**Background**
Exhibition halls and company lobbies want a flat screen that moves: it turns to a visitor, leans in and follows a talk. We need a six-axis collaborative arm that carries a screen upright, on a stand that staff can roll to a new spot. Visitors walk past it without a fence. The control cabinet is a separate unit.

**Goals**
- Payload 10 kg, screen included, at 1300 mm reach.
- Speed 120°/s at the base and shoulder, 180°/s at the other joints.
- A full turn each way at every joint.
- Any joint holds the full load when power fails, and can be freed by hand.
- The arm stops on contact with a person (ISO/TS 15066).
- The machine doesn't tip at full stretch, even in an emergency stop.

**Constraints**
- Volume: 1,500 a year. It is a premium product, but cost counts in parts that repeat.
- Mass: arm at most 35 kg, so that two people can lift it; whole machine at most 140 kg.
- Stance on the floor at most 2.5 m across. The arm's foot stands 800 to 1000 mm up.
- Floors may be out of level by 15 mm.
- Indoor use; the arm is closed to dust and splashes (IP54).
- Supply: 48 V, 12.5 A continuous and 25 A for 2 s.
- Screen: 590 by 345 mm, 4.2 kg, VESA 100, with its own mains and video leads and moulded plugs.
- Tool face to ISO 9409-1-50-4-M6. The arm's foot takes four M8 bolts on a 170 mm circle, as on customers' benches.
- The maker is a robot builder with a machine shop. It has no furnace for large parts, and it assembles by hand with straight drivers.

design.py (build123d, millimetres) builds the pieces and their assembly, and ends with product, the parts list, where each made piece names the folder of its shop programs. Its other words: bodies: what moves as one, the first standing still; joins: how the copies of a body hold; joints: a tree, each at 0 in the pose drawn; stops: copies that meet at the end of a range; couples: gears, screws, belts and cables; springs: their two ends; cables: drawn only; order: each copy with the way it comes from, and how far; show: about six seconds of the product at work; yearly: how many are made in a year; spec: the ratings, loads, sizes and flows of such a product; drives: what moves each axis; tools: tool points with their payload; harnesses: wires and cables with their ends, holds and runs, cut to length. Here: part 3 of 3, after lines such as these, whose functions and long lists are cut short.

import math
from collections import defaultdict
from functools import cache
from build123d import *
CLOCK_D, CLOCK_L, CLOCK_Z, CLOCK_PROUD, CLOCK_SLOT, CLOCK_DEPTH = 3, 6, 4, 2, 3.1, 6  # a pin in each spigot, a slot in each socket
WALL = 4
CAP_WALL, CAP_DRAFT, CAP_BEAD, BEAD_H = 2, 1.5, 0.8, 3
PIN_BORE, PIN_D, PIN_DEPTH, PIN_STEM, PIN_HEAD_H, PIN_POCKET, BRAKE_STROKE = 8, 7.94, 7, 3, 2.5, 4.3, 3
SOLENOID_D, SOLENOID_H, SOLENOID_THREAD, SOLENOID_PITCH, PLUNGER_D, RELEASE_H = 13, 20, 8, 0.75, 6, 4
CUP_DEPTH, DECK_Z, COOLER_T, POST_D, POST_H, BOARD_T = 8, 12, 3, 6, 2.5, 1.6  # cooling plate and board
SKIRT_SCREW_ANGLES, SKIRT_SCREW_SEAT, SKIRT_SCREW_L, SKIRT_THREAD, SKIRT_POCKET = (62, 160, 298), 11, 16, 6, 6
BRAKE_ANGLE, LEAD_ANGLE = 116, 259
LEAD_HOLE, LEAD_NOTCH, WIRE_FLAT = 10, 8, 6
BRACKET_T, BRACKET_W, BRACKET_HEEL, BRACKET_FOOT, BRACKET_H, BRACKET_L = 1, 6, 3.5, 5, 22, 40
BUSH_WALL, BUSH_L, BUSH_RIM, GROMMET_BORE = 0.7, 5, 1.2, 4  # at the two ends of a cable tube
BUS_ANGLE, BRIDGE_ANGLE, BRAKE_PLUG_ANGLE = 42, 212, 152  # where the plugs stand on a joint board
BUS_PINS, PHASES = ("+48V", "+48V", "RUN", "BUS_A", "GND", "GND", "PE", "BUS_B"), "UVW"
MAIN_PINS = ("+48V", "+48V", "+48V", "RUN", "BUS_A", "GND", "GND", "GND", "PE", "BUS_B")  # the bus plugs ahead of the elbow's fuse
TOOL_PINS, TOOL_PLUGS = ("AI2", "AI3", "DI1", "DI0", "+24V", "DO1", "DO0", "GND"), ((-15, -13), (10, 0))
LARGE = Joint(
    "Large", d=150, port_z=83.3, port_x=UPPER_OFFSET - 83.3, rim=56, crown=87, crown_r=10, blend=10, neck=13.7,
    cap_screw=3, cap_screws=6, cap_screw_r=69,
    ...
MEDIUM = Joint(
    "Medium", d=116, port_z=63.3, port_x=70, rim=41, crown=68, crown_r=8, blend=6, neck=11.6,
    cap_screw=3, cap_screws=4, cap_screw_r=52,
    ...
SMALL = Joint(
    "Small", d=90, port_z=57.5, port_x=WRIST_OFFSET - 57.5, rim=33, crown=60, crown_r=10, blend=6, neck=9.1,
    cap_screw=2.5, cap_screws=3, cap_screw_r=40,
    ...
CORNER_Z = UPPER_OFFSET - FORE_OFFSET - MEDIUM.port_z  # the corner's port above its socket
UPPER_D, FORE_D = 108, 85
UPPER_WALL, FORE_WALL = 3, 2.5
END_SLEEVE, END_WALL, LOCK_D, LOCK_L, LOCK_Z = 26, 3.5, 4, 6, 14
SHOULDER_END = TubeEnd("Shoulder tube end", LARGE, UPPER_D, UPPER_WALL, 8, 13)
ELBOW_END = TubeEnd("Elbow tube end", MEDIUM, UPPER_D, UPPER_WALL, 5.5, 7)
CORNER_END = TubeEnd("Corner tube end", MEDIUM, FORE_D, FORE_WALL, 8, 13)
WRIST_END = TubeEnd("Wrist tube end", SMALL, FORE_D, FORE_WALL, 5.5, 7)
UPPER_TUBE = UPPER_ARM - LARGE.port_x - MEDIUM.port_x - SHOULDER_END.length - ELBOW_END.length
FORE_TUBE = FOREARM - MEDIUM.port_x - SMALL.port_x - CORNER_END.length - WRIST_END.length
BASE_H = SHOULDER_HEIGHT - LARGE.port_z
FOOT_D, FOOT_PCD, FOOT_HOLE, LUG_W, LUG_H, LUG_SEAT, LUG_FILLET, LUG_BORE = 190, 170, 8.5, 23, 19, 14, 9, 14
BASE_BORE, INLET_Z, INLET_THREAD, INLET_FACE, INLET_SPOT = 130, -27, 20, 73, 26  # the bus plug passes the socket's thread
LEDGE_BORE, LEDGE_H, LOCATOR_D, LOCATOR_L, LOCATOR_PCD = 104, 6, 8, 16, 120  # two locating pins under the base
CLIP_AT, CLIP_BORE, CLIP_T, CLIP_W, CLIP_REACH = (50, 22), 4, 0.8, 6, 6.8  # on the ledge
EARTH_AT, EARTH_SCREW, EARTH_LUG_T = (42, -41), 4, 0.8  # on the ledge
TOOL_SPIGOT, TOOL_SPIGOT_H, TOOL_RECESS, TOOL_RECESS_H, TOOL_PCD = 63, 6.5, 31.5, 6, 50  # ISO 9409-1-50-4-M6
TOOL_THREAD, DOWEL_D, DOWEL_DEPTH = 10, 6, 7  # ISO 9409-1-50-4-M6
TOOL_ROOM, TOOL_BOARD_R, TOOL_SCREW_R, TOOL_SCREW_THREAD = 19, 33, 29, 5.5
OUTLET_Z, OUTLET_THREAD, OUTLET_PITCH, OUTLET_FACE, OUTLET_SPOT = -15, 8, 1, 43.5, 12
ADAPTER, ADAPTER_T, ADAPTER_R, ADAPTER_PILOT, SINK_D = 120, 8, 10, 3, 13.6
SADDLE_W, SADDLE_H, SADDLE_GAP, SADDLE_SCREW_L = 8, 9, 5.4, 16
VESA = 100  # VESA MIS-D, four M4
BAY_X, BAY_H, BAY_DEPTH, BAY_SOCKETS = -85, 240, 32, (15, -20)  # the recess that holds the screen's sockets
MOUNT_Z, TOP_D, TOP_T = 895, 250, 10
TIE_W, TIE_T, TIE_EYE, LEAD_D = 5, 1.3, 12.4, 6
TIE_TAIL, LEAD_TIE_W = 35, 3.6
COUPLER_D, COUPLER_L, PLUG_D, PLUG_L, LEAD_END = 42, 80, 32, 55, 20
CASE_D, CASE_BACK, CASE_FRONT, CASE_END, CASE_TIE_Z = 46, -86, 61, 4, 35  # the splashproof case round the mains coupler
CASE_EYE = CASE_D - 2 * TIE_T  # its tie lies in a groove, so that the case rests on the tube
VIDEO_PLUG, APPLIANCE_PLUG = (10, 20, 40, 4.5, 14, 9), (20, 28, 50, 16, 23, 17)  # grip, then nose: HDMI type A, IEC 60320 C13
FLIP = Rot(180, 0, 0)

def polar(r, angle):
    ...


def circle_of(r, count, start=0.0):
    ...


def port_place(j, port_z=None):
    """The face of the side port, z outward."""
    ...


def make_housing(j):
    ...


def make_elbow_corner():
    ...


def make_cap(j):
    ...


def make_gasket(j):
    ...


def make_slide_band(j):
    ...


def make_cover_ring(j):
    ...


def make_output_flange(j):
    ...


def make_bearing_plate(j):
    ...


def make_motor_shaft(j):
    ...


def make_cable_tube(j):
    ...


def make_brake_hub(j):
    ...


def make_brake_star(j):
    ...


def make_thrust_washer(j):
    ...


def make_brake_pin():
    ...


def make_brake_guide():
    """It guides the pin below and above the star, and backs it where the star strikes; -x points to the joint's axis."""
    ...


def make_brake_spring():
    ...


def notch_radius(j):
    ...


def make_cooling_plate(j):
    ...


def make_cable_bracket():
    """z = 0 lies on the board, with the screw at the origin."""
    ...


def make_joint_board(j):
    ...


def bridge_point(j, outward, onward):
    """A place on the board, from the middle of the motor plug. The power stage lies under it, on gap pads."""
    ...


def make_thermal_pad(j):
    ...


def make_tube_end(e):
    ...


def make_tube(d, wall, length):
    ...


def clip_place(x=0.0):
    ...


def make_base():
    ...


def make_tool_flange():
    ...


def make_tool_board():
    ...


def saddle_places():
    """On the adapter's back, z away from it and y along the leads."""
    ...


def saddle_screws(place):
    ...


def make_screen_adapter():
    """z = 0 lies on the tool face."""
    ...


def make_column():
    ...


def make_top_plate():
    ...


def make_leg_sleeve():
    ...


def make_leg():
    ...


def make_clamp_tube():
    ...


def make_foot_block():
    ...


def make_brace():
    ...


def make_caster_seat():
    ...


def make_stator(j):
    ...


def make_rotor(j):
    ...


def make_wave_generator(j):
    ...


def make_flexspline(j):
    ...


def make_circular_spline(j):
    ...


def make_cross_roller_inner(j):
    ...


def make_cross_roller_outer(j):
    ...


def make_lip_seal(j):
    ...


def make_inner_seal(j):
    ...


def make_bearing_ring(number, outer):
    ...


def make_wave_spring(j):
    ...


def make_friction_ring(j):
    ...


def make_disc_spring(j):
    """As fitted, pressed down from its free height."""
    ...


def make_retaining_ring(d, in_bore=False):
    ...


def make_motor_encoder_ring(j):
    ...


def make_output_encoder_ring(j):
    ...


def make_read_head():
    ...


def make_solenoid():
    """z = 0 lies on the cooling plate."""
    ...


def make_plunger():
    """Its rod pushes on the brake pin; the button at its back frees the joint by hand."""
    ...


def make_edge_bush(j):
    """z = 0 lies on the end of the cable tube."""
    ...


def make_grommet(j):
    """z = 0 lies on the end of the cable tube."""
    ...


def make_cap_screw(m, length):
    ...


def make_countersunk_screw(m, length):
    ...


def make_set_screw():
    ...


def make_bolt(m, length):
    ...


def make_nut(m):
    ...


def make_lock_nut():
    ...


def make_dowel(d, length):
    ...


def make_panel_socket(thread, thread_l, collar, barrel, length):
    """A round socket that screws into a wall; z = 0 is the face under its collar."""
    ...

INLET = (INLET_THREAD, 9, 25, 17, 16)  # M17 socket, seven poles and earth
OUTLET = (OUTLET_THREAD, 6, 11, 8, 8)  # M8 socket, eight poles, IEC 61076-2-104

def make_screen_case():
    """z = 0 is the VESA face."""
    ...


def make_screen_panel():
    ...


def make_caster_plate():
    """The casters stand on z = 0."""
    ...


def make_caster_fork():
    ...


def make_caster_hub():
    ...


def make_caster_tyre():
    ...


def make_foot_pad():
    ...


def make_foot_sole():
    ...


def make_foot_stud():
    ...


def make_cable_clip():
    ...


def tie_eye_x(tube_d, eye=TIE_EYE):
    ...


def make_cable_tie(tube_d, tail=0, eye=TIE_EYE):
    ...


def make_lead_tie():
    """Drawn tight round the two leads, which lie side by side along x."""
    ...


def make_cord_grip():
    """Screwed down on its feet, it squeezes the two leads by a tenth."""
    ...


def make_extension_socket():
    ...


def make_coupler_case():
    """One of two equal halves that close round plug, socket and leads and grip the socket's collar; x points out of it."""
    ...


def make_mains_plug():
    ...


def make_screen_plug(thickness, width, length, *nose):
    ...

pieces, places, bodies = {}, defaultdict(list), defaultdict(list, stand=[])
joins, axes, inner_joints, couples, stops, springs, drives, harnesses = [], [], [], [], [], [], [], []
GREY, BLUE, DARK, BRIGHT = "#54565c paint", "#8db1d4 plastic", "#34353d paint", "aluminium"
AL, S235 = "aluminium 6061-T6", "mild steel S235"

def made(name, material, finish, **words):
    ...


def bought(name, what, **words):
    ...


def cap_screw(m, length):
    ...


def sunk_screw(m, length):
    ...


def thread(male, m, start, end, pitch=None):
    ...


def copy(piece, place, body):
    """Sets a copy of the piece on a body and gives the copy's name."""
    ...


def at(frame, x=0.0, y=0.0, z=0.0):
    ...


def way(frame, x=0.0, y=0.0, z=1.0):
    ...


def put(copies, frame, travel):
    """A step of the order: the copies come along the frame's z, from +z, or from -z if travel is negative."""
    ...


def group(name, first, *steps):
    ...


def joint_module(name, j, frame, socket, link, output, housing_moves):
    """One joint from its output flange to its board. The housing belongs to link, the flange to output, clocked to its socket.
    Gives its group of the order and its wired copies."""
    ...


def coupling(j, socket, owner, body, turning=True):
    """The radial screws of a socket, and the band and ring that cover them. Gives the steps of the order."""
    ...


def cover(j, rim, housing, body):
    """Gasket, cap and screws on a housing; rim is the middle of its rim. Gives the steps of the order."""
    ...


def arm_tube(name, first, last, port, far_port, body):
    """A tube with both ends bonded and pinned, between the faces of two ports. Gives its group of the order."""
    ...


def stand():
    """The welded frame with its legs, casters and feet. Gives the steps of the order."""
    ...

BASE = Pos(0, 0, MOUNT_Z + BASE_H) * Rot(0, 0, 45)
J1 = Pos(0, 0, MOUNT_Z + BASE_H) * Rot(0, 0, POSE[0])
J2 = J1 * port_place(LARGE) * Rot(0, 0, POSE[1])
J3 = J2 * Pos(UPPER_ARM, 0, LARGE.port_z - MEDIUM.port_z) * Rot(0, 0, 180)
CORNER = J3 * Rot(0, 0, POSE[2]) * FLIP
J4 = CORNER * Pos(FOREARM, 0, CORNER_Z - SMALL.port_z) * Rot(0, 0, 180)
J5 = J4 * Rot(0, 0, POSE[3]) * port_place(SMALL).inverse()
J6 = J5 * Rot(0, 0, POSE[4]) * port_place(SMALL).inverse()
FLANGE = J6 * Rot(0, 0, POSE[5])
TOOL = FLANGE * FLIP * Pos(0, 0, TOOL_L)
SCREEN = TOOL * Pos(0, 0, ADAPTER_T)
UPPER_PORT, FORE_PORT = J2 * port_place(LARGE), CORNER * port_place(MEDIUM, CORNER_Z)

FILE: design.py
ELBOW_PORT, WRIST_PORT = J3 * port_place(MEDIUM), J4 * port_place(SMALL)
INLET_SEAT, OUTLET_SEAT = BASE * Pos(INLET_FACE, 0, INLET_Z) * Rot(0, 90, 0), FLANGE * Pos(OUTLET_FACE, 0, OUTLET_Z) * Rot(0, 90, 0)
SOCKETS = [BASE, J1 * port_place(LARGE), CORNER * FLIP, J5 * port_place(SMALL), J6 * port_place(SMALL), FLANGE]  # what each output flange is screwed into

stand_steps = stand()
groups, modules = zip(
    joint_module("base", LARGE, J1, SOCKETS[0], "shoulder link", "stand", True),
    joint_module("shoulder", LARGE, J2, SOCKETS[1], "upper arm", "shoulder link", True),
    joint_module("elbow", MEDIUM, J3, SOCKETS[2], "upper arm", "forearm", False),
    joint_module("wrist 1", SMALL, J4, SOCKETS[3], "forearm", "wrist 1 link", False),
    joint_module("wrist 2", SMALL, J5, SOCKETS[4], "wrist 1 link", "wrist 2 link", False),
    joint_module("wrist 3", SMALL, J6, SOCKETS[5], "wrist 2 link", "tool", False))
housings = [module["housing"] for module in modules]
for steps, module in zip(groups[1:], modules[1:]):  # the split guards go round a bus once it is threaded; the base joint's bus comes with the foot
    steps["steps"] += module["guards"]

base = copy(made("Base", AL, BRIGHT), BASE, "stand")
inlet = copy(bought("Base socket", "M17 panel socket with leads, 7 poles and earth, 14 A", grams=30, finish="nickel", threads=[thread(True, INLET_THREAD, (0, 0, 0), (0, 0, -INLET[1]))]), INLET_SEAT, "stand")
foot_screws = [copy(cap_screw(8, 35), Pos(x, y, MOUNT_Z + LUG_SEAT), "stand") for x, y in circle_of(FOOT_PCD / 2, 4)]
foot_nuts = [copy("Nut M8", Rot(0, 0, 90 * k) * Pos(FOOT_PCD / 2, 0, MOUNT_Z - TOP_T) * Rot(180, 0, 90), "stand") for k in range(4)]
clip = copy(bought("Cable clip", f"P-clip {CLIP_BORE} mm", material="PA6", finish="black plastic"), BASE * clip_place(), "stand")
clip_screw = copy(cap_screw(3, 6), BASE * clip_place(CLIP_REACH) * Pos(0, 0, 2 * CLIP_T), "stand")
earth_screw = copy(cap_screw(EARTH_SCREW, 6), BASE * Pos(*EARTH_AT, LEDGE_H - BASE_H + EARTH_LUG_T), "stand")
locators = [copy(bought("Locating pin", f"ISO2338 {LOCATOR_D}x{LOCATOR_L}"), BASE * Pos(x, y, -BASE_H - TOP_T), "stand") for x, y in circle_of(LOCATOR_PCD / 2, 2, 90)]
corner = copy(made("Elbow corner", "aluminium A356", GREY), CORNER, "forearm")
tool_flange = copy(made("Tool flange", AL, BRIGHT), FLANGE, "tool")
tool_board = copy(made("Tool board", "FR4", "green"), FLANGE * Pos(0, 0, -TOOL_ROOM), "tool")
tool_screws = [copy(cap_screw(2.5, 6), FLANGE * Pos(x, y, BOARD_T - TOOL_ROOM), "tool") for x, y in circle_of(TOOL_SCREW_R, 2, 90)]
outlet = copy(bought("Tool socket", "M8 panel socket with leads, 8 poles", grams=5, finish="nickel", threads=[thread(True, OUTLET_THREAD, (0, 0, 0), (0, 0, -OUTLET[1]), OUTLET_PITCH)]), OUTLET_SEAT, "tool")
dowel = copy(bought("Tool dowel", f"ISO2338 {DOWEL_D}x12"), TOOL * Pos(TOOL_PCD / 2, 0, -6), "tool")
adapter = copy(made("Screen adapter", AL, "black anodised aluminium"), TOOL, "tool")
adapter_screws = [copy(sunk_screw(6, 16), TOOL * Pos(x, y, ADAPTER_T - 0.08), "tool") for x, y in circle_of(TOOL_PCD / 2, 4, 45)]
vesa_points = [(spot.position.X, spot.position.Y) for spot in GridLocations(VESA, VESA, 2, 2).locations]
MONITOR = "26 inch LCD monitor, 230 V 30 W, VESA 100"
screen = [copy(bought("Screen case", MONITOR, grams=2300, finish="black plastic", threads=[thread(False, 4, (x, y, 0), (x, y, 10)) for x, y in vesa_points]), SCREEN, "tool"),
          copy(bought("Screen panel", MONITOR, grams=1900, finish="#0b0e13 plastic"), SCREEN, "tool")]
screen_screws = [copy(cap_screw(4, 16), TOOL * Pos(x, y, 0) * FLIP, "tool") for x, y in vesa_points]
joins += [[dowel, tool_flange, "press"], *([pin, "Top plate-1", "press"] for pin in locators)]  # m6 in reamed holes

arm_steps = [
    groups[0], {"put": ["@base joint"]},
    groups[1], put("@shoulder joint", J2, 40), *coupling(LARGE, SOCKETS[1], housings[0], "shoulder link"),
    group("foot", base, put(inlet, INLET_SEAT, 20), put(clip, BASE, 45), put([clip_screw, earth_screw], BASE, 45), put(foot_screws, BASE, 70)),
    put("@foot", BASE, -30), *modules[0]["guards"], *coupling(LARGE, BASE, base, "stand"),
    arm_tube("Upper arm tube", SHOULDER_END, ELBOW_END, UPPER_PORT, ELBOW_PORT, "upper arm"),
    put("@upper arm tube", UPPER_PORT, 30), *coupling(LARGE, UPPER_PORT, housings[1], "upper arm", turning=False),
    groups[2], put("@elbow joint", UPPER_PORT, 30), *coupling(MEDIUM, ELBOW_PORT, housings[2], "upper arm", turning=False),
    put(corner, CORNER, 30), *coupling(MEDIUM, SOCKETS[2], corner, "forearm"),
    arm_tube("Forearm tube", CORNER_END, WRIST_END, FORE_PORT, WRIST_PORT, "forearm"),
    put("@forearm tube", FORE_PORT, 30), *coupling(MEDIUM, FORE_PORT, corner, "forearm", turning=False),
    groups[3], put("@wrist 1 joint", FORE_PORT, 30), *coupling(SMALL, WRIST_PORT, housings[3], "forearm", turning=False),
    groups[4], put("@wrist 2 joint", J4, -30), *coupling(SMALL, SOCKETS[3], housings[4], "wrist 1 link"),
    groups[5], put("@wrist 3 joint", J5, -30), *coupling(SMALL, SOCKETS[4], housings[5], "wrist 2 link"),
    group("tool end", tool_flange, put(outlet, OUTLET_SEAT, 15), put(tool_board, FLANGE, 30), put(tool_screws, FLANGE, 30)),
    put("@tool end", FLANGE, -30), *coupling(SMALL, FLANGE, tool_flange, "tool")]
for module, link in zip(modules, ("shoulder link", "upper arm", "upper arm", "forearm", "wrist 1 link", "wrist 2 link")):
    arm_steps += cover(module["size"], module["frame"] * Pos(0, 0, module["size"].rim_z), module["housing"], link)
arm_steps += cover(MEDIUM, CORNER * Pos(0, 0, CORNER_Z + MEDIUM.rim), corner, "forearm")

order = [*stand_steps, put(locators, BASE, 20), {"group": "arm", "steps": arm_steps}, put("@arm", BASE, 50),
         *({"put": [nut], "path": [[0, 0, -15], at(Rot(0, 0, 90 * k), 80)]} for k, nut in enumerate(foot_nuts)),
         put(dowel, TOOL, 20), put(adapter, TOOL, 20), put(adapter_screws, TOOL, 30), put(screen, TOOL, 30), put(screen_screws, TOOL, -17)]

# ================================================================ wiring
# Supply: 48 V from the controller's cabinet through the robot cable, 350 W (7.3 A) in use; the cable carries it on two cores a pole.
#   The cabinet gives 12.5 A without end and 25 A (1200 W) for 2 s; the shoulder takes 1000 W at rated torque and full speed.
#   Up to the elbow the bus has three wires and three 5 A contacts a pole; from there to the tool two, behind an 8 A fuse on the elbow's board.
# Earth: PE runs from the cabinet to a screw of its own in the base, and with the bus to the earth pad of every board, so to every link.
# Stop: the button on the pendant makes the drives brake; then the cabinet drops the RUN line and its contactors. Without RUN each board
#   loses its gate supply and its brake current, whatever the bus holds, and the springs push the brake pins in.
#   The cabinet's braking resistor stays on the arm's side of the contactors, and each board has a clamp diode.
# Each joint board steps 48 V down to 12 V 0.6 A (gate drivers) and to 3.3 V 0.6 A (controller, monitor, read heads, RS-485), and passes the bus on.
#   The monitor, a second processor, reads encoders, currents and bus for itself, and cuts gates and brake as RUN does.
#   motor: three half bridges, plug J3; 19.5 A (large), 12 A (medium), 4.5 A (small) at rated torque, a quarter more at peak;
#   wound for 0.2, 0.14 and 0.135 N m/A, the motors make 36 V at 2020, 3030 and 3030 rpm, which leaves 12 V to drive that current
#   brake: a 0.75 A fuse ahead of plug and lead, switches Q7 (controller) and Q8 (RUN and monitor) in series, plug J4, 0.67 A to pull, 0.1 A to hold
#   encoders: two read heads, soldered to the board
# The tool board has a 1 A fuse, ends the RS-485 line, and makes 24 V 0.6 A and two each of digital inputs, digital outputs and analogue inputs for the M8 socket.
# The bus is fine-stranded PTFE wire, with BUS_A and BUS_B as a twisted pair. In each joint it twists between a tie over the board and the grommet in the cable tube's foot.
BUS_COLOURS = {"+48V": "red", "GND": "black", "RUN": "orange", "PE": "green-yellow", "BUS_A": "white", "BUS_B": "blue"}
TOOL_COLOURS = ("white", "brown", "green", "yellow", "grey", "pink", "blue", "red")  # DIN 47100
INLET_CONTACTS = (1, 2, 2, 3, 4, 5, 6, 6, 7, 8)  # by wire of the base's bus; the socket's 14 A contacts are crimped for 1 mm2 and take two
BY_REACH = "each bus is tied or cut so that it reaches its own header"
BUS_PLUG_H, TIE_RISE, BRAKE_AMPS, TOOL_AMPS = 20, 2.5, 0.1, 0.6
MOTOR_GAUGE, MOTOR_PITCH = {LARGE: 12, MEDIUM: 16, SMALL: 20}, {LARGE: 3, MEDIUM: 2.2, SMALL: 2.2}
MOTOR_LEADS, BRAKE_LEADS, BRAKE_LEAD_R = {LARGE: 110, MEDIUM: 80, SMALL: 80}, 32, 4.7
TO_TIE, TWIST_LENGTH = 16, {LARGE: 184, MEDIUM: 159, SMALL: 138}


def harness(name, after, first, last, via, wires, holds=None, **words):
    harnesses.append({"name": name, "after": after, "ends": {"a": first, "b": last}, "holds": holds or {}, "runs": [{"via": ["a", *via, "b"], **words}], "wires": wires})

def socket_leads(socket, seat, depth, r, count):
    return {"on": socket, "by": "lead", "at": at(seat, z=-depth), "out": way(seat, z=-1),
            "pins": {str(k): at(seat, x, y, -depth) for k, (x, y) in enumerate(circle_of(r, count), 1)}}


def bus_wires(pins, amps, fused=None):
    """fused: what the supply is called at the two ends, where a fuse lies behind one of them."""
    kinds = {"PE": (20, 0)} | {net: (22, round(amps / pins.count(net), 2)) for net in ("+48V", "GND")}
    return [[fused if fused and net == "+48V" else net, f"a.{pin}", f"b.{pin}", f"AWG{size} PTFE flex {BUS_COLOURS[net]}" + " twisted pair" * ("BUS" in net), load]
            for pin, net in enumerate(pins, 1) for size, load in [kinds.get(net, (26, 0.05))]]


def crest_z(j):
    """How high the bus wires arch under the cap."""
    return min(j.board_z + BUS_PLUG_H + 0.45 * j.bus_r, j.crown_z - CAP_WALL - 3)


def plug(module, ref, **words):
    return {"board": module["board"], "ref": ref, "keyed": BY_REACH, **words}


def to_port(module):
    """The way from a board's plug J2 past the board's flat to the side port."""
    j, frame = module["size"], module["frame"]
    top, gap = j.board_z + BUS_PLUG_H, (j.board_r - WIRE_FLAT + j.r - WALL) / 2
    x, y = polar(j.bus_r, -BUS_ANGLE)
    return [at(frame, (x + gap) / 2, y / 2, crest_z(j)), at(frame, gap, 3, top - 3), at(frame, gap + 1, 2, j.cooler_z), at(frame, j.port_x - 10, 0, j.port_z + 2)]


def tube_bus(name, module, onward, end, wires, holds=None, after=None, **words):
    """The bus from a board's plug J1 over the bracket, as loose wires down the cable tube, and onward to its other end."""
    j, frame = module["size"], module["frame"]
    top = j.board_z + BOARD_T + BRACKET_H + TIE_RISE
    grips = {"tie": {"tie": module["bracket"], "at": at(frame, *polar(j.tie_r, BUS_ANGLE), top), "along": way(frame, *polar(-1, BUS_ANGLE), 0)},
             "foot": {"by": module["grommet"], "at": at(frame, z=j.foot_z + (BUSH_L - BUSH_RIM) / 2), "along": way(frame, z=-1), "after": module["grommet"]}}
    runs = [["a", TO_TIE, "tie", TWIST_LENGTH[j], at(frame, z=j.tube_top), at(frame, z=j.foot_z + 15), "foot"], {"via": ["foot", *onward, "b"], **words}]
    harnesses.append({"name": name, "after": after or module["last"], "ends": {"a": plug(module, "J1", fitted_in_place=j is not MEDIUM), "b": end},
                      "holds": grips | (holds or {}), "runs": runs, "wires": wires})
    return harnesses[-1]


def taped(e, port, toward, after):
    """A bus taped into a tube end while that is open; toward is 1 if the bus goes on into the tube."""
    return {"by": "tape", "on": f"{e.name}-1", "at": at(port, 0, e.sleeve_r - END_WALL - TIE_RISE, e.length + LOCK_Z), "along": way(port, z=toward), "after": after}


def motor_and_brake_leads(module):
    j, frame, title = module["size"], module["frame"], module["name"].capitalize()
    notch, top = polar(notch_radius(j), LEAD_ANGLE), j.board_z + {LARGE: 30, MEDIUM: 18, SMALL: 16}[j]
    stator = {"on": module["stator"], "by": "lead", "at": at(frame, *polar(j.lead_r, LEAD_ANGLE), j.stator_top), "out": way(frame), "row": way(frame, *polar(1, LEAD_ANGLE + 90), 0), "pitch": MOTOR_PITCH[j]}
    crest = [(a + b) / 2 for a, b in zip(notch, bridge_point(j, 0, 0))]
    harness(f"{title} motor", module["last"], stator, {"board": module["board"], "ref": "J3", "fitted_in_place": True},
            [MOTOR_LEADS[j], at(frame, *polar(min(j.lead_r + 3.2, notch_radius(j)), LEAD_ANGLE), j.floor_z), at(frame, *notch, j.cooler_z - 4), at(frame, *notch, top - 4), at(frame, *crest, top + 10)],
            [[net, f"a.{pin}", f"b.{pin}", f"AWG{MOTOR_GAUGE[j]} PTFE {colour}", j.amps] for pin, (net, colour) in enumerate(zip(PHASES, ("red", "white", "black")), 1)])
    back = frame * Rot(0, 0, BRAKE_ANGLE) * Pos(j.pin_r, BRAKE_LEAD_R, j.floor_z + DECK_Z + COOLER_T + SOLENOID_H)  # beside the release button
    coil = {"on": module["solenoid"], "by": "lead", "at": at(back), "out": way(back), "row": way(back, 1, 0, 0), "pitch": 1.5}
    harness(f"{title} brake", module["last"], coil, {"board": module["board"], "ref": "J4"}, [BRAKE_LEADS, at(back, -2, 6, 6)],
            [["+48V_BRAKE", "a.1", "b.1", "AWG26 PTFE red", BRAKE_AMPS], ["BRAKE", "a.2", "b.2", "AWG26 PTFE black", BRAKE_AMPS]])


for module in modules:
    motor_and_brake_leads(module)
base_bus = tube_bus("Base bus", modules[0], [80, at(BASE, 20, 18, INLET_Z), "relief", 30], socket_leads(inlet, INLET_SEAT, INLET[1], 4, len(BUS_PINS)), bus_wires(MAIN_PINS, 7.3), after="@foot",
                    holds={"relief": {"by": clip, "at": at(BASE * clip_place(), z=CLIP_BORE / 2 + CLIP_T), "along": way(BASE * clip_place(), 0, 1, 0)}})
for wire, contact in zip(base_bus["wires"], INLET_CONTACTS):
    wire[2] = f"b.{contact}"
base_bus["ends"]["earth"] = {"on": base, "by": f"ring M{EARTH_SCREW}", "at": at(BASE, *EARTH_AT, LEDGE_H - BASE_H), "out": way(BASE, 0.3, 1, 0), "row": way(BASE)}
base_bus["runs"].append(["b", 42, "earth"])
base_bus["wires"].append(["PE", f"b.{BUS_PINS.index('PE') + 1}", "earth.1", "AWG18 PTFE flex green-yellow"])
tube_bus("Shoulder bus", modules[1], [140, *reversed(to_port(modules[0]))], plug(modules[0], "J2", after="@shoulder joint"), bus_wires(MAIN_PINS, 6))
harness("Upper arm bus", "@upper arm tube", plug(modules[1], "J2"), plug(modules[2], "J2", after="@elbow joint"),
        [195, *to_port(modules[1]), "near", 430, "far", 165, *reversed(to_port(modules[2]))], bus_wires(MAIN_PINS, 4.5),
        {"near": taped(SHOULDER_END, UPPER_PORT, 1, "@upper arm tube"), "far": taped(ELBOW_END, ELBOW_PORT, -1, "@upper arm tube")}, cover="ties")
tube_bus("Forearm bus", modules[2], [160, at(CORNER, 12, 0, CORNER_Z - 12), "near", 420, "far", 140, *reversed(to_port(modules[3]))],
         plug(modules[3], "J2", after="@wrist 1 joint"), bus_wires(BUS_PINS, 3, "+48V_F>+48V"),
         {"near": taped(CORNER_END, FORE_PORT, 1, "@forearm tube"), "far": taped(WRIST_END, WRIST_PORT, -1, "@forearm tube")}, cover="ties")
for k, amps in ((1, 2.2), (2, 1.4)):
    tube_bus(f"Wrist {k} bus", modules[k + 2], [100, *reversed(to_port(modules[k + 3]))], plug(modules[k + 3], "J2", after=f"@wrist {k + 1} joint"), bus_wires(BUS_PINS, amps))
tube_bus("Tool bus", modules[5], [70, *(at(FLANGE, x, y, -11) for x, y in ((1, 8), (-1, 19), (-13, 19)))], {"board": tool_board, "ref": "J1"}, bus_wires(BUS_PINS, 0.4, "+48V>+48V_IN"))
harness("Tool socket", tool_screws[-1], {"board": tool_board, "ref": "J2", "fitted_in_place": True}, socket_leads(outlet, OUTLET_SEAT, OUTLET[1], 1.4, len(TOOL_PINS)), [45, at(FLANGE, 20, 9, -12), at(FLANGE, 26, 12, -11)],
        [[net, f"a.{pin}", f"b.{pin}", f"AWG28 {colour}", TOOL_AMPS if net in ("+24V", "GND") else 0.1] for pin, (net, colour) in enumerate(zip(TOOL_PINS, TOOL_COLOURS), 1)])

# ---------------------------------------------------------------- the cables outside
ROBOT_CABLE_D, ROBOT_CABLE_END = 8, (1400, -380)
ROBOT_CABLE_WAY = [(165, 140, 860), (225, 150, 755), (325, 105, 585), (450, 30, 385), (570, -95, 205), (700, -170, 70), (975, -110, 4), (1160, -195, 4)]
harnesses.append({
    "name": "Robot cable",
    "ends": {"arm": {"on": inlet, "by": "M17 8", "at": at(INLET_SEAT, z=INLET[4]), "out": way(INLET_SEAT)},
             "cabinet": {"by": "open", "at": [*ROBOT_CABLE_END, ROBOT_CABLE_D / 2], "out": [-0.8, 0.6, 0]}},
    "runs": [["arm", 1910, *map(list, ROBOT_CABLE_WAY), "cabinet"]],
    "cables": [{"kind": "8x1 screened cable with a twisted pair, grey", "d": ROBOT_CABLE_D, "from": "arm", "to": "cabinet",
                "cores": [[net, str(pin), str(pin), BUS_COLOURS[net], 3.65 if net in ("+48V", "GND") else 0.05] for pin, net in enumerate(BUS_PINS, 1)]}]})


def strap(piece, tube, d, port, angle, height, link):
    """A tie round a tube. Gives the way through its eye."""
    place = port * Rot(0, 0, angle) * Pos(0, 0, height)
    tie = copy(bought(piece, f"double-loop cable tie {TIE_W} mm for a {d} mm tube", material="PA6", finish="black plastic", flexible=True), place, link)
    joins.append([tie, tube, "clamp"])
    order.append({"put": [tie], "in_place": "tied"})
    return stretch(link, place, *((tie_eye_x(d), 0, z) for z in (-TIE_W, 0, TIE_W)))


def cord_grip(place):
    """A saddle on the adapter, which keeps the loop's weight and any snag from the screen's plugs. Gives the way through it."""
    grip = copy(bought("Cord grip", f"strain relief saddle for two {LEAD_D} mm leads", material="PA6", finish="black plastic"), place, "tool")
    screws = [copy(cap_screw(3, SADDLE_SCREW_L), seat * Pos(0, 0, SADDLE_H), "tool") for seat in saddle_screws(place)]
    order.extend([put(grip, place, 15), put(screws, place, 25)])
    return stretch("tool", place, *((0, y, SADDLE_GAP / 2) for y in (SADDLE_W, 0, -SADDLE_W)))


def stretch(link, frame, *points):
    return [(link, Vector(at(frame, *point))) for point in points]


def headings(route):
    """The direction at each point of a route; the nearer neighbour counts more, and on the floor a lead lies level."""
    steps = [(b - a) / (b - a).length ** 2 for (_, a), (_, b) in zip(route, route[1:])]
    sums = [a + b for a, b in zip(steps[:1] + steps, steps + steps[-1:])]
    return [Vector(s.X, s.Y, s.Z if point.Z > LEAD_D else 0).normalized() for s, (_, point) in zip(sums, route)]


def side_by_side(route):
    side, pair = Vector(1, -1, 0), ([], [])
    for (link, point), ahead in zip(route, headings(route)):
        if link == "tool":  # flat on the screen's back
            flat = ahead.cross(Vector(way(SCREEN)))
            side = flat * side.dot(flat)
        side = (side - ahead * side.dot(ahead)).normalized()
        for lead, sign in zip(pair, (1, -1)):
            lead.append((link, point + side * sign * LEAD_D / 2))
    return pair


def lead(finish, route):
    return {"d": LEAD_D, "finish": finish, "through": [[link, [round(v, 1) for v in point], [round(v, 3) for v in ahead]] for (link, point), ahead in zip(route, headings(route))]}


# The screen's own ready-made video and mains leads are strapped on outside, and the mains comes through a 30 mA residual current breaker.
# Their loops serve the screen's work, not the joints' two full turns: while they are on, the safety limits that controller and monitors watch are,
# from this pose, base -60 to 60, shoulder -30 to 30, elbow -50 to 20, wrist 1 -60 to 20, wrist 2 0 to 30 and wrist 3 -50 to 50 degrees.
COUPLER_ANGLE, COUPLER_Z = -42, 295
COUPLER = UPPER_PORT * Rot(0, 0, COUPLER_ANGLE) * Pos((UPPER_D + CASE_D) / 2, 0, COUPLER_Z)
VIDEO_SEAT, MAINS_SEAT = (SCREEN * Pos(BAY_X, y, BAY_DEPTH / 2) * Rot(0, -90, 0) for y in BAY_SOCKETS)
coupler = copy(bought("Extension socket", "moulded cord socket, 250 V 10 A", grams=45, finish="white plastic"), COUPLER, "upper arm")
mains_plug = copy(bought("Mains plug", "moulded plug, 250 V 10 A", grams=30, finish="black plastic"), COUPLER, "upper arm")
case_half = bought("Coupler case", "half of a two-part splashproof case IP54 for a cord coupler", material="PA6", finish="black plastic")
case_halves = [copy(case_half, COUPLER * Rot(0, 0, turn), "upper arm") for turn in (0, 180)]
screen_plugs = [copy(bought("Video plug", "moulded HDMI plug", grams=12, finish="black plastic"), VIDEO_SEAT, "tool"),
                copy(bought("Appliance plug", "moulded connector IEC 60320 C13", grams=25, finish="black plastic"), MAINS_SEAT, "tool")]
joins += [[mains_plug, coupler, "press"], *([half, coupler, "press"] for half in case_halves), *([end, screen[0], "press"] for end in screen_plugs)]
order += [group("mains coupler", coupler, put(mains_plug, COUPLER, 25), *(put(half, COUPLER * Rot(0, turn, 0), 40) for half, turn in zip(case_halves, (90, -90)))),
          put("@mains coupler", COUPLER * Rot(0, 90, 0), 30), put(screen_plugs, VIDEO_SEAT, 25)]
strap("Case tie", "Upper arm tube-1", UPPER_D, UPPER_PORT, COUPLER_ANGLE, COUPLER_Z + CASE_TIE_Z, "upper arm")  # its eye holds the case, not the leads
joins += [["Case tie-1", half, "clamp"] for half in case_halves]

below = [*stretch("stand", Location(), (118, 100, 290), (172, 52, 526), (105, 100, 680), (58, 130, 860)),
         *stretch("shoulder link", J1, (-28, -105, 20), (-78, -42, 62), (-78, 38, 71), (-7, 88, 82), (54, 88, 114)), *stretch("upper arm", UPPER_PORT, (84, -40, 4)),
         *strap("Upper arm tie", "Upper arm tube-1", UPPER_D, UPPER_PORT, -21, 34, "upper arm")]
above = [*stretch("upper arm", UPPER_PORT, (63, 10, 418), (64, -11, 445)), *reversed(strap("Elbow tie", "Upper arm tube-1", UPPER_D, UPPER_PORT, -30, 424, "upper arm")),
         *stretch("upper arm", UPPER_PORT, (62, -66, 399), (97, -120, 422), (139, -159, 486)), *stretch("forearm", UPPER_PORT, (161, -145, 560)),
         *stretch("forearm", FORE_PORT, (-45, 66, 22)), *strap("Forearm tie", "Forearm tube-1", FORE_D, FORE_PORT, 156, 48, "forearm"),
         *stretch("forearm", FORE_PORT, (-60, 8, 130), (-62, 6, 210)), *strap("Forearm tie", "Forearm tube-1", FORE_D, FORE_PORT, 177, 330, "forearm"),
         *stretch("wrist 1 link", SCREEN, (245, -156, -25), (285, -143, 28), (323, -95, 80)), *stretch("wrist 2 link", SCREEN, (342, -16, 72), (329, 50, 36), (280, 87, -15)),
         *stretch("tool", SCREEN, (140, 70, -30), (55, 61, -13)), *cord_grip(TOOL * saddle_places()[0]), *stretch("tool", SCREEN, (-41, 41, -11)), *cord_grip(TOOL * saddle_places()[1]),
         *stretch("tool", SCREEN, (-64, -62, -12), (-90, -115, -8), (-130, -130, -5), (-161, -113, 1), (-180, -85, 8))]
(mains_below, video_below), (video_above, mains_above) = side_by_side(below), side_by_side(above)
for k in (5, 19, 23, -2):  # small ties keep the two leads together in their loops
    (link, middle), ahead = above[k], headings(above)[k]
    place = Plane(middle, (video_above[k][1] - middle).normalized(), ahead).location
    order.append({"put": [copy(bought("Lead tie", f"cable tie {LEAD_TIE_W} mm", material="PA6", finish="black plastic", flexible=True), place, link)], "in_place": "tied"})
cables = [
    lead("black rubber", [*stretch("stand", Pos(0, 0, LEAD_D / 2), (-1150, 285, 0), (-780, 346, 0), (-33, 175, 0), (65, 115, 50)), *video_below,
                          *stretch("upper arm", UPPER_PORT, (60, 2, 300)), *video_above, *stretch("tool", VIDEO_SEAT, (0, -50, 108), (0, 0, VIDEO_PLUG[2] + 5), (0, 0, VIDEO_PLUG[2]))]),
    lead("white plastic", [*stretch("stand", Pos(0, 0, LEAD_D / 2), (400, -950, 0), (266, -654, 0), (222, -359, 0), (175, -110, 0), (150, -10, 25), (120, 85, 130)), *mains_below,
                           *stretch("upper arm", COUPLER, (0, 0, CASE_BACK - 5), (0, 0, CASE_BACK), (0, 0, -LEAD_END))]),
    lead("black rubber", [*stretch("upper arm", COUPLER, (0, 0, LEAD_END), (0, 0, CASE_FRONT), (0, 0, CASE_FRONT + 5)), *mains_above, *stretch("tool", MAINS_SEAT, (0, 0, APPLIANCE_PLUG[2] + 5), (0, 0, APPLIANCE_PLUG[2]))])]

if __name__ == "__main__":
    assembly = Compound(children=[
        *[place * make_column() for place in places["Column"]],  # Column
        *[place * make_top_plate() for place in places["Top plate"]],  # Top plate
        *[place * make_leg_sleeve() for place in places["Leg sleeve"]],  # Leg sleeve
        *[place * make_brace() for place in places["Brace"]],  # Brace
        *[place * make_caster_seat() for place in places["Caster seat"]],  # Caster seat
        *[place * make_leg() for place in places["Leg"]],  # Leg
        *[place * make_foot_block() for place in places["Foot block"]],  # Foot block
        *[place * make_nut(12) for place in places["Weld nut"]],  # Weld nut
        *[place * make_bolt(12, 120) for place in places["Cross bolt"]],  # Cross bolt
        *[place * make_clamp_tube() for place in places["Clamp tube"]],  # Clamp tube
        *[place * make_lock_nut() for place in places["Lock nut"]],  # Lock nut
        *[place * make_caster_plate() for place in places["Caster plate"]],  # Caster plate
        *[place * make_caster_fork() for place in places["Caster fork"]],  # Caster fork
        *[place * make_caster_hub() for place in places["Caster hub"]],  # Caster hub
        *[place * make_caster_tyre() for place in places["Caster tyre"]],  # Caster tyre
        *[place * make_nut(8) for place in places["Nut M8"]],  # Nut M8
        *[place * make_bolt(8, 16) for place in places["Caster bolt"]],  # Caster bolt
        *[place * make_foot_pad() for place in places["Foot pad"]],  # Foot pad
        *[place * make_foot_sole() for place in places["Foot sole"]],  # Foot sole
        *[place * make_foot_stud() for place in places["Foot stud"]],  # Foot stud
        *[place * make_nut(12) for place in places["Nut M12"]],  # Nut M12
        *[place * make_housing(LARGE) for place in places["Large housing"]],  # Large housing
        *[place * make_stator(LARGE) for place in places["Large stator"]],  # Large stator
        *[place * make_rotor(LARGE) for place in places["Large rotor"]],  # Large rotor
        *[place * make_motor_shaft(LARGE) for place in places["Large motor shaft"]],  # Large motor shaft
        *[place * make_bearing_ring(6805, outer=False) for place in places["Bearing 6805 inner"]],  # Bearing 6805 inner
        *[place * make_bearing_ring(6805, outer=True) for place in places["Bearing 6805 outer"]],  # Bearing 6805 outer
        *[place * make_retaining_ring(37, in_bore=True) for place in places["Bore ring 37"]],  # Bore ring 37
        *[place * make_retaining_ring(25) for place in places["Shaft ring 25"]],  # Shaft ring 25
        *[place * make_wave_spring(LARGE) for place in places["Wave spring 37"]],  # Wave spring 37
        *[place * make_bearing_plate(LARGE) for place in places["Large bearing plate"]],  # Large bearing plate
        *[place * make_wave_generator(LARGE) for place in places["Large wave generator"]],  # Large wave generator
        *[place * make_flexspline(LARGE) for place in places["Large flexspline"]],  # Large flexspline
        *[place * make_circular_spline(LARGE) for place in places["Large circular spline"]],  # Large circular spline
        *[place * make_cross_roller_outer(LARGE) for place in places["Large cross roller outer"]],  # Large cross roller outer
        *[place * make_cross_roller_inner(LARGE) for place in places["Large cross roller inner"]],  # Large cross roller inner
        *[place * make_cap_screw(5, 45) for place in places["Screw M5x45"]],  # Screw M5x45
        *[place * make_retaining_ring(LARGE.gear_d, in_bore=True) for place in places["Bore ring 142"]],  # Bore ring 142
        *[place * make_lip_seal(LARGE) for place in places["Large lip seal"]],  # Large lip seal
        *[place * make_inner_seal(LARGE) for place in places["Inner seal 18"]],  # Inner seal 18
        *[place * make_output_flange(LARGE) for place in places["Large output flange"]],  # Large output flange
        *[place * make_cable_tube(LARGE) for place in places["Large cable tube"]],  # Large cable tube
        *[place * make_cap_screw(5, 30) for place in places["Screw M5x30"]],  # Screw M5x30
        *[place * make_brake_hub(LARGE) for place in places["Brake hub 25"]],  # Brake hub 25
        *[place * make_friction_ring(LARGE) for place in places["Friction ring 25"]],  # Friction ring 25
        *[place * make_brake_star(LARGE) for place in places["Brake star 25"]],  # Brake star 25
        *[place * make_thrust_washer(LARGE) for place in places["Thrust washer 25"]],  # Thrust washer 25
        *[place * make_disc_spring(LARGE) for place in places["Disc spring 25"]],  # Disc spring 25
        *[place * make_brake_guide() for place in places["Brake guide"]],  # Brake guide
        *[place * make_brake_spring() for place in places["Brake spring"]],  # Brake spring
        *[place * make_brake_pin() for place in places["Brake pin"]],  # Brake pin
        *[place * make_solenoid() for place in places["Brake solenoid"]],  # Brake solenoid
        *[place * make_plunger() for place in places["Solenoid plunger"]],  # Solenoid plunger
        *[place * make_motor_encoder_ring(LARGE) for place in places["Motor encoder ring 46"]],  # Motor encoder ring 46
        *[place * make_output_encoder_ring(LARGE) for place in places["Output encoder ring 46"]],  # Output encoder ring 46
        *[place * make_set_screw() for place in places["Set screw"]],  # Set screw
        *[place * make_dowel(CLOCK_D, CLOCK_L) for place in places["Dowel 3x6"]],  # Dowel 3x6
        *[place * make_cooling_plate(LARGE) for place in places["Large cooling plate"]],  # Large cooling plate
        *[place * make_bearing_ring(6803, outer=False) for place in places["Bearing 6803 inner"]],  # Bearing 6803 inner
        *[place * make_bearing_ring(6803, outer=True) for place in places["Bearing 6803 outer"]],  # Bearing 6803 outer
        *[place * make_thermal_pad(LARGE) for place in places["Thermal pad 18"]],  # Thermal pad 18
        *[place * make_cap_screw(3, SKIRT_SCREW_L) for place in places["Screw M3x16"]],  # Screw M3x16
        *[place * make_joint_board(LARGE) for place in places["Large joint board"]],  # Large joint board
        *[place * make_read_head() for place in places["Encoder read head"]],  # Encoder read head
        *[place * make_cap_screw(3, 8) for place in places["Screw M3x8"]],  # Screw M3x8
        *[place * make_cable_bracket() for place in places["Cable bracket"]],  # Cable bracket
        *[place * make_edge_bush(LARGE) for place in places["Edge bush 15"]],  # Edge bush 15
        *[place * make_grommet(LARGE) for place in places["Grommet 15"]],  # Grommet 15
        *[place * make_housing(MEDIUM) for place in places["Medium housing"]],  # Medium housing
        *[place * make_stator(MEDIUM) for place in places["Medium stator"]],  # Medium stator
        *[place * make_rotor(MEDIUM) for place in places["Medium rotor"]],  # Medium rotor
        *[place * make_motor_shaft(MEDIUM) for place in places["Medium motor shaft"]],  # Medium motor shaft
        *[place * make_bearing_plate(MEDIUM) for place in places["Medium bearing plate"]],  # Medium bearing plate
        *[place * make_wave_generator(MEDIUM) for place in places["Medium wave generator"]],  # Medium wave generator
        *[place * make_flexspline(MEDIUM) for place in places["Medium flexspline"]],  # Medium flexspline
        *[place * make_circular_spline(MEDIUM) for place in places["Medium circular spline"]],  # Medium circular spline
        *[place * make_cross_roller_outer(MEDIUM) for place in places["Medium cross roller outer"]],  # Medium cross roller outer
        *[place * make_cross_roller_inner(MEDIUM) for place in places["Medium cross roller inner"]],  # Medium cross roller inner
        *[place * make_cap_screw(4, 35) for place in places["Screw M4x35"]],  # Screw M4x35
        *[place * make_retaining_ring(MEDIUM.gear_d, in_bore=True) for place in places["Bore ring 110"]],  # Bore ring 110
        *[place * make_lip_seal(MEDIUM) for place in places["Medium lip seal"]],  # Medium lip seal
        *[place * make_output_flange(MEDIUM) for place in places["Medium output flange"]],  # Medium output flange
        *[place * make_cable_tube(MEDIUM) for place in places["Medium cable tube"]],  # Medium cable tube
        *[place * make_cap_screw(4, 25) for place in places["Screw M4x25"]],  # Screw M4x25
        *[place * make_cooling_plate(MEDIUM) for place in places["Medium cooling plate"]],  # Medium cooling plate
        *[place * make_thermal_pad(SMALL) for place in places["Thermal pad 12"]],  # Thermal pad 12
        *[place * make_joint_board(MEDIUM) for place in places["Medium joint board"]],  # Medium joint board
        *[place * make_housing(SMALL) for place in places["Small housing"]],  # Small housing
        *[place * make_stator(SMALL) for place in places["Small stator"]],  # Small stator
        *[place * make_rotor(SMALL) for place in places["Small rotor"]],  # Small rotor
        *[place * make_motor_shaft(SMALL) for place in places["Small motor shaft"]],  # Small motor shaft
        *[place * make_bearing_ring(6804, outer=False) for place in places["Bearing 6804 inner"]],  # Bearing 6804 inner
        *[place * make_bearing_ring(6804, outer=True) for place in places["Bearing 6804 outer"]],  # Bearing 6804 outer
        *[place * make_retaining_ring(32, in_bore=True) for place in places["Bore ring 32"]],  # Bore ring 32
        *[place * make_retaining_ring(20) for place in places["Shaft ring 20"]],  # Shaft ring 20
        *[place * make_wave_spring(SMALL) for place in places["Wave spring 32"]],  # Wave spring 32
        *[place * make_bearing_plate(SMALL) for place in places["Small bearing plate"]],  # Small bearing plate
        *[place * make_wave_generator(SMALL) for place in places["Small wave generator"]],  # Small wave generator
        *[place * make_flexspline(SMALL) for place in places["Small flexspline"]],  # Small flexspline
        *[place * make_circular_spline(SMALL) for place in places["Small circular spline"]],  # Small circular spline
        *[place * make_cross_roller_outer(SMALL) for place in places["Small cross roller outer"]],  # Small cross roller outer
        *[place * make_cross_roller_inner(SMALL) for place in places["Small cross roller inner"]],  # Small cross roller inner
        *[place * make_cap_screw(3, 30) for place in places["Screw M3x30"]],  # Screw M3x30
        *[place * make_retaining_ring(SMALL.gear_d, in_bore=True) for place in places["Bore ring 80"]],  # Bore ring 80
        *[place * make_lip_seal(SMALL) for place in places["Small lip seal"]],  # Small lip seal
        *[place * make_inner_seal(SMALL) for place in places["Inner seal 13"]],  # Inner seal 13
        *[place * make_output_flange(SMALL) for place in places["Small output flange"]],  # Small output flange
        *[place * make_cable_tube(SMALL) for place in places["Small cable tube"]],  # Small cable tube
        *[place * make_cap_screw(3, 20) for place in places["Screw M3x20"]],  # Screw M3x20
        *[place * make_brake_hub(SMALL) for place in places["Brake hub 20"]],  # Brake hub 20
        *[place * make_friction_ring(SMALL) for place in places["Friction ring 20"]],  # Friction ring 20
        *[place * make_brake_star(SMALL) for place in places["Brake star 20"]],  # Brake star 20
        *[place * make_thrust_washer(SMALL) for place in places["Thrust washer 20"]],  # Thrust washer 20
        *[place * make_disc_spring(SMALL) for place in places["Disc spring 20"]],  # Disc spring 20
        *[place * make_motor_encoder_ring(SMALL) for place in places["Motor encoder ring 38"]],  # Motor encoder ring 38
        *[place * make_output_encoder_ring(SMALL) for place in places["Output encoder ring 38"]],  # Output encoder ring 38
        *[place * make_cooling_plate(SMALL) for place in places["Small cooling plate"]],  # Small cooling plate
        *[place * make_bearing_ring(6801, outer=False) for place in places["Bearing 6801 inner"]],  # Bearing 6801 inner
        *[place * make_bearing_ring(6801, outer=True) for place in places["Bearing 6801 outer"]],  # Bearing 6801 outer
        *[place * make_joint_board(SMALL) for place in places["Small joint board"]],  # Small joint board
        *[place * make_edge_bush(SMALL) for place in places["Edge bush 10"]],  # Edge bush 10
        *[place * make_grommet(SMALL) for place in places["Grommet 10"]],  # Grommet 10
        *[place * make_base() for place in places["Base"]],  # Base
        *[place * make_panel_socket(*INLET) for place in places["Base socket"]],  # Base socket
        *[place * make_cap_screw(8, 35) for place in places["Screw M8x35"]],  # Screw M8x35
        *[place * make_cable_clip() for place in places["Cable clip"]],  # Cable clip
        *[place * make_cap_screw(3, 6) for place in places["Screw M3x6"]],  # Screw M3x6
        *[place * make_cap_screw(EARTH_SCREW, 6) for place in places["Screw M4x6"]],  # Screw M4x6
        *[place * make_dowel(LOCATOR_D, LOCATOR_L) for place in places["Locating pin"]],  # Locating pin
        *[place * make_elbow_corner() for place in places["Elbow corner"]],  # Elbow corner
        *[place * make_tool_flange() for place in places["Tool flange"]],  # Tool flange
        *[place * make_tool_board() for place in places["Tool board"]],  # Tool board
        *[place * make_cap_screw(2.5, 6) for place in places["Screw M2.5x6"]],  # Screw M2.5x6
        *[place * make_panel_socket(*OUTLET) for place in places["Tool socket"]],  # Tool socket
        *[place * make_dowel(DOWEL_D, 12) for place in places["Tool dowel"]],  # Tool dowel
        *[place * make_screen_adapter() for place in places["Screen adapter"]],  # Screen adapter
        *[place * make_countersunk_screw(6, 16) for place in places["Countersunk screw M6x16"]],  # Countersunk screw M6x16
        *[place * make_screen_case() for place in places["Screen case"]],  # Screen case
        *[place * make_screen_panel() for place in places["Screen panel"]],  # Screen panel
        *[place * make_cap_screw(4, 16) for place in places["Screw M4x16"]],  # Screw M4x16
        *[place * make_countersunk_screw(5, 16) for place in places["Countersunk screw M5x16"]],  # Countersunk screw M5x16
        *[place * make_countersunk_screw(4, 12) for place in places["Countersunk screw M4x12"]],  # Countersunk screw M4x12
        *[place * make_slide_band(LARGE) for place in places["Large slide band"]],  # Large slide band
        *[place * make_cover_ring(LARGE) for place in places["Large cover ring"]],  # Large cover ring
        *[place * make_tube(UPPER_D, UPPER_WALL, UPPER_TUBE) for place in places["Upper arm tube"]],  # Upper arm tube
        *[place * make_tube_end(SHOULDER_END) for place in places["Shoulder tube end"]],  # Shoulder tube end
        *[place * make_dowel(LOCK_D, LOCK_L) for place in places["Locking pin"]],  # Locking pin
        *[place * make_tube_end(ELBOW_END) for place in places["Elbow tube end"]],  # Elbow tube end
        *[place * make_countersunk_screw(3, 12) for place in places["Countersunk screw M3x12"]],  # Countersunk screw M3x12
        *[place * make_slide_band(MEDIUM) for place in places["Medium slide band"]],  # Medium slide band
        *[place * make_cover_ring(MEDIUM) for place in places["Medium cover ring"]],  # Medium cover ring
        *[place * make_tube(FORE_D, FORE_WALL, FORE_TUBE) for place in places["Forearm tube"]],  # Forearm tube
        *[place * make_tube_end(CORNER_END) for place in places["Corner tube end"]],  # Corner tube end
        *[place * make_tube_end(WRIST_END) for place in places["Wrist tube end"]],  # Wrist tube end
        *[place * make_slide_band(SMALL) for place in places["Small slide band"]],  # Small slide band
        *[place * make_cover_ring(SMALL) for place in places["Small cover ring"]],  # Small cover ring
        *[place * make_gasket(LARGE) for place in places["Large cap gasket"]],  # Large cap gasket
        *[place * make_cap(LARGE) for place in places["Large cap"]],  # Large cap
        *[place * make_cap_screw(3, 10) for place in places["Screw M3x10"]],  # Screw M3x10
        *[place * make_gasket(MEDIUM) for place in places["Medium cap gasket"]],  # Medium cap gasket
        *[place * make_cap(MEDIUM) for place in places["Medium cap"]],  # Medium cap
        *[place * make_gasket(SMALL) for place in places["Small cap gasket"]],  # Small cap gasket
        *[place * make_cap(SMALL) for place in places["Small cap"]],  # Small cap
        *[place * make_cap_screw(2.5, 10) for place in places["Screw M2.5x10"]],  # Screw M2.5x10
        *[place * make_extension_socket() for place in places["Extension socket"]],  # Extension socket
        *[place * make_mains_plug() for place in places["Mains plug"]],  # Mains plug
        *[place * make_coupler_case() for place in places["Coupler case"]],  # Coupler case
        *[place * make_cable_tie(UPPER_D, eye=CASE_EYE) for place in places["Case tie"]],  # Case tie

        *[place * make_screen_plug(*VIDEO_PLUG) for place in places["Video plug"]],  # Video plug
        *[place * make_screen_plug(*APPLIANCE_PLUG) for place in places["Appliance plug"]],  # Appliance plug
        *[place * make_cable_tie(UPPER_D) for place in places["Upper arm tie"]],  # Upper arm tie
        *[place * make_cable_tie(UPPER_D, TIE_TAIL) for place in places["Elbow tie"]],  # Elbow tie
        *[place * make_lead_tie() for place in places["Lead tie"]],  # Lead tie
        *[place * make_cable_tie(FORE_D) for place in places["Forearm tie"]],  # Forearm tie
        *[place * make_cord_grip() for place in places["Cord grip"]],  # Cord grip
    ])

ARM_GRAMS = 28900
STAND_GRAMS, SCREEN_GRAMS = 92000, 4500  # estimates

product = {
    "name": "Collaborative arm with a portrait screen on a mobile stand",
    "yearly": 1500,
    "pieces": pieces,
    "bodies": dict(bodies),
    "joins": joins,
    "joints": axes + inner_joints,
    "couples": couples,
    "stops": stops,
    "springs": springs,
    "drives": drives,
    "tools": [{"on": tool_flange, "at": at(TOOL), "payload_kg": 10}],  # screen and adapter are part of these 10 kg
    "harnesses": harnesses,
    "cables": cables,
    "order": order,
    "show": [
        {"move": {"base": -25, "shoulder": 25, "elbow": -20, "wrist 1": -8, "wrist 2": 20, "wrist 3": -12}, "seconds": 1.5},
        {"move": {"base": 45, "shoulder": 12, "elbow": -45, "wrist 1": -50, "wrist 2": 0, "wrist 3": 0}, "seconds": 1.8},
        {"move": {"base": 50, "shoulder": -8, "elbow": -25, "wrist 1": -48, "wrist 2": 16, "wrist 3": 45}, "seconds": 1.2},
        {"move": {axis["name"]: 0 for axis in axes}, "seconds": 1.5},
        {"move": {f"{axis['name']} brake": BRAKE_STROKE for axis in axes}, "seconds": 0.3}],
    "spec": {"grams": ARM_GRAMS + STAND_GRAMS + SCREEN_GRAMS, "volts": 48, "watts": 350,
             "mates": [[tool_flange, "PCD 50"], [base, "PCD 170"], [adapter, "VESA 100"]]},
}
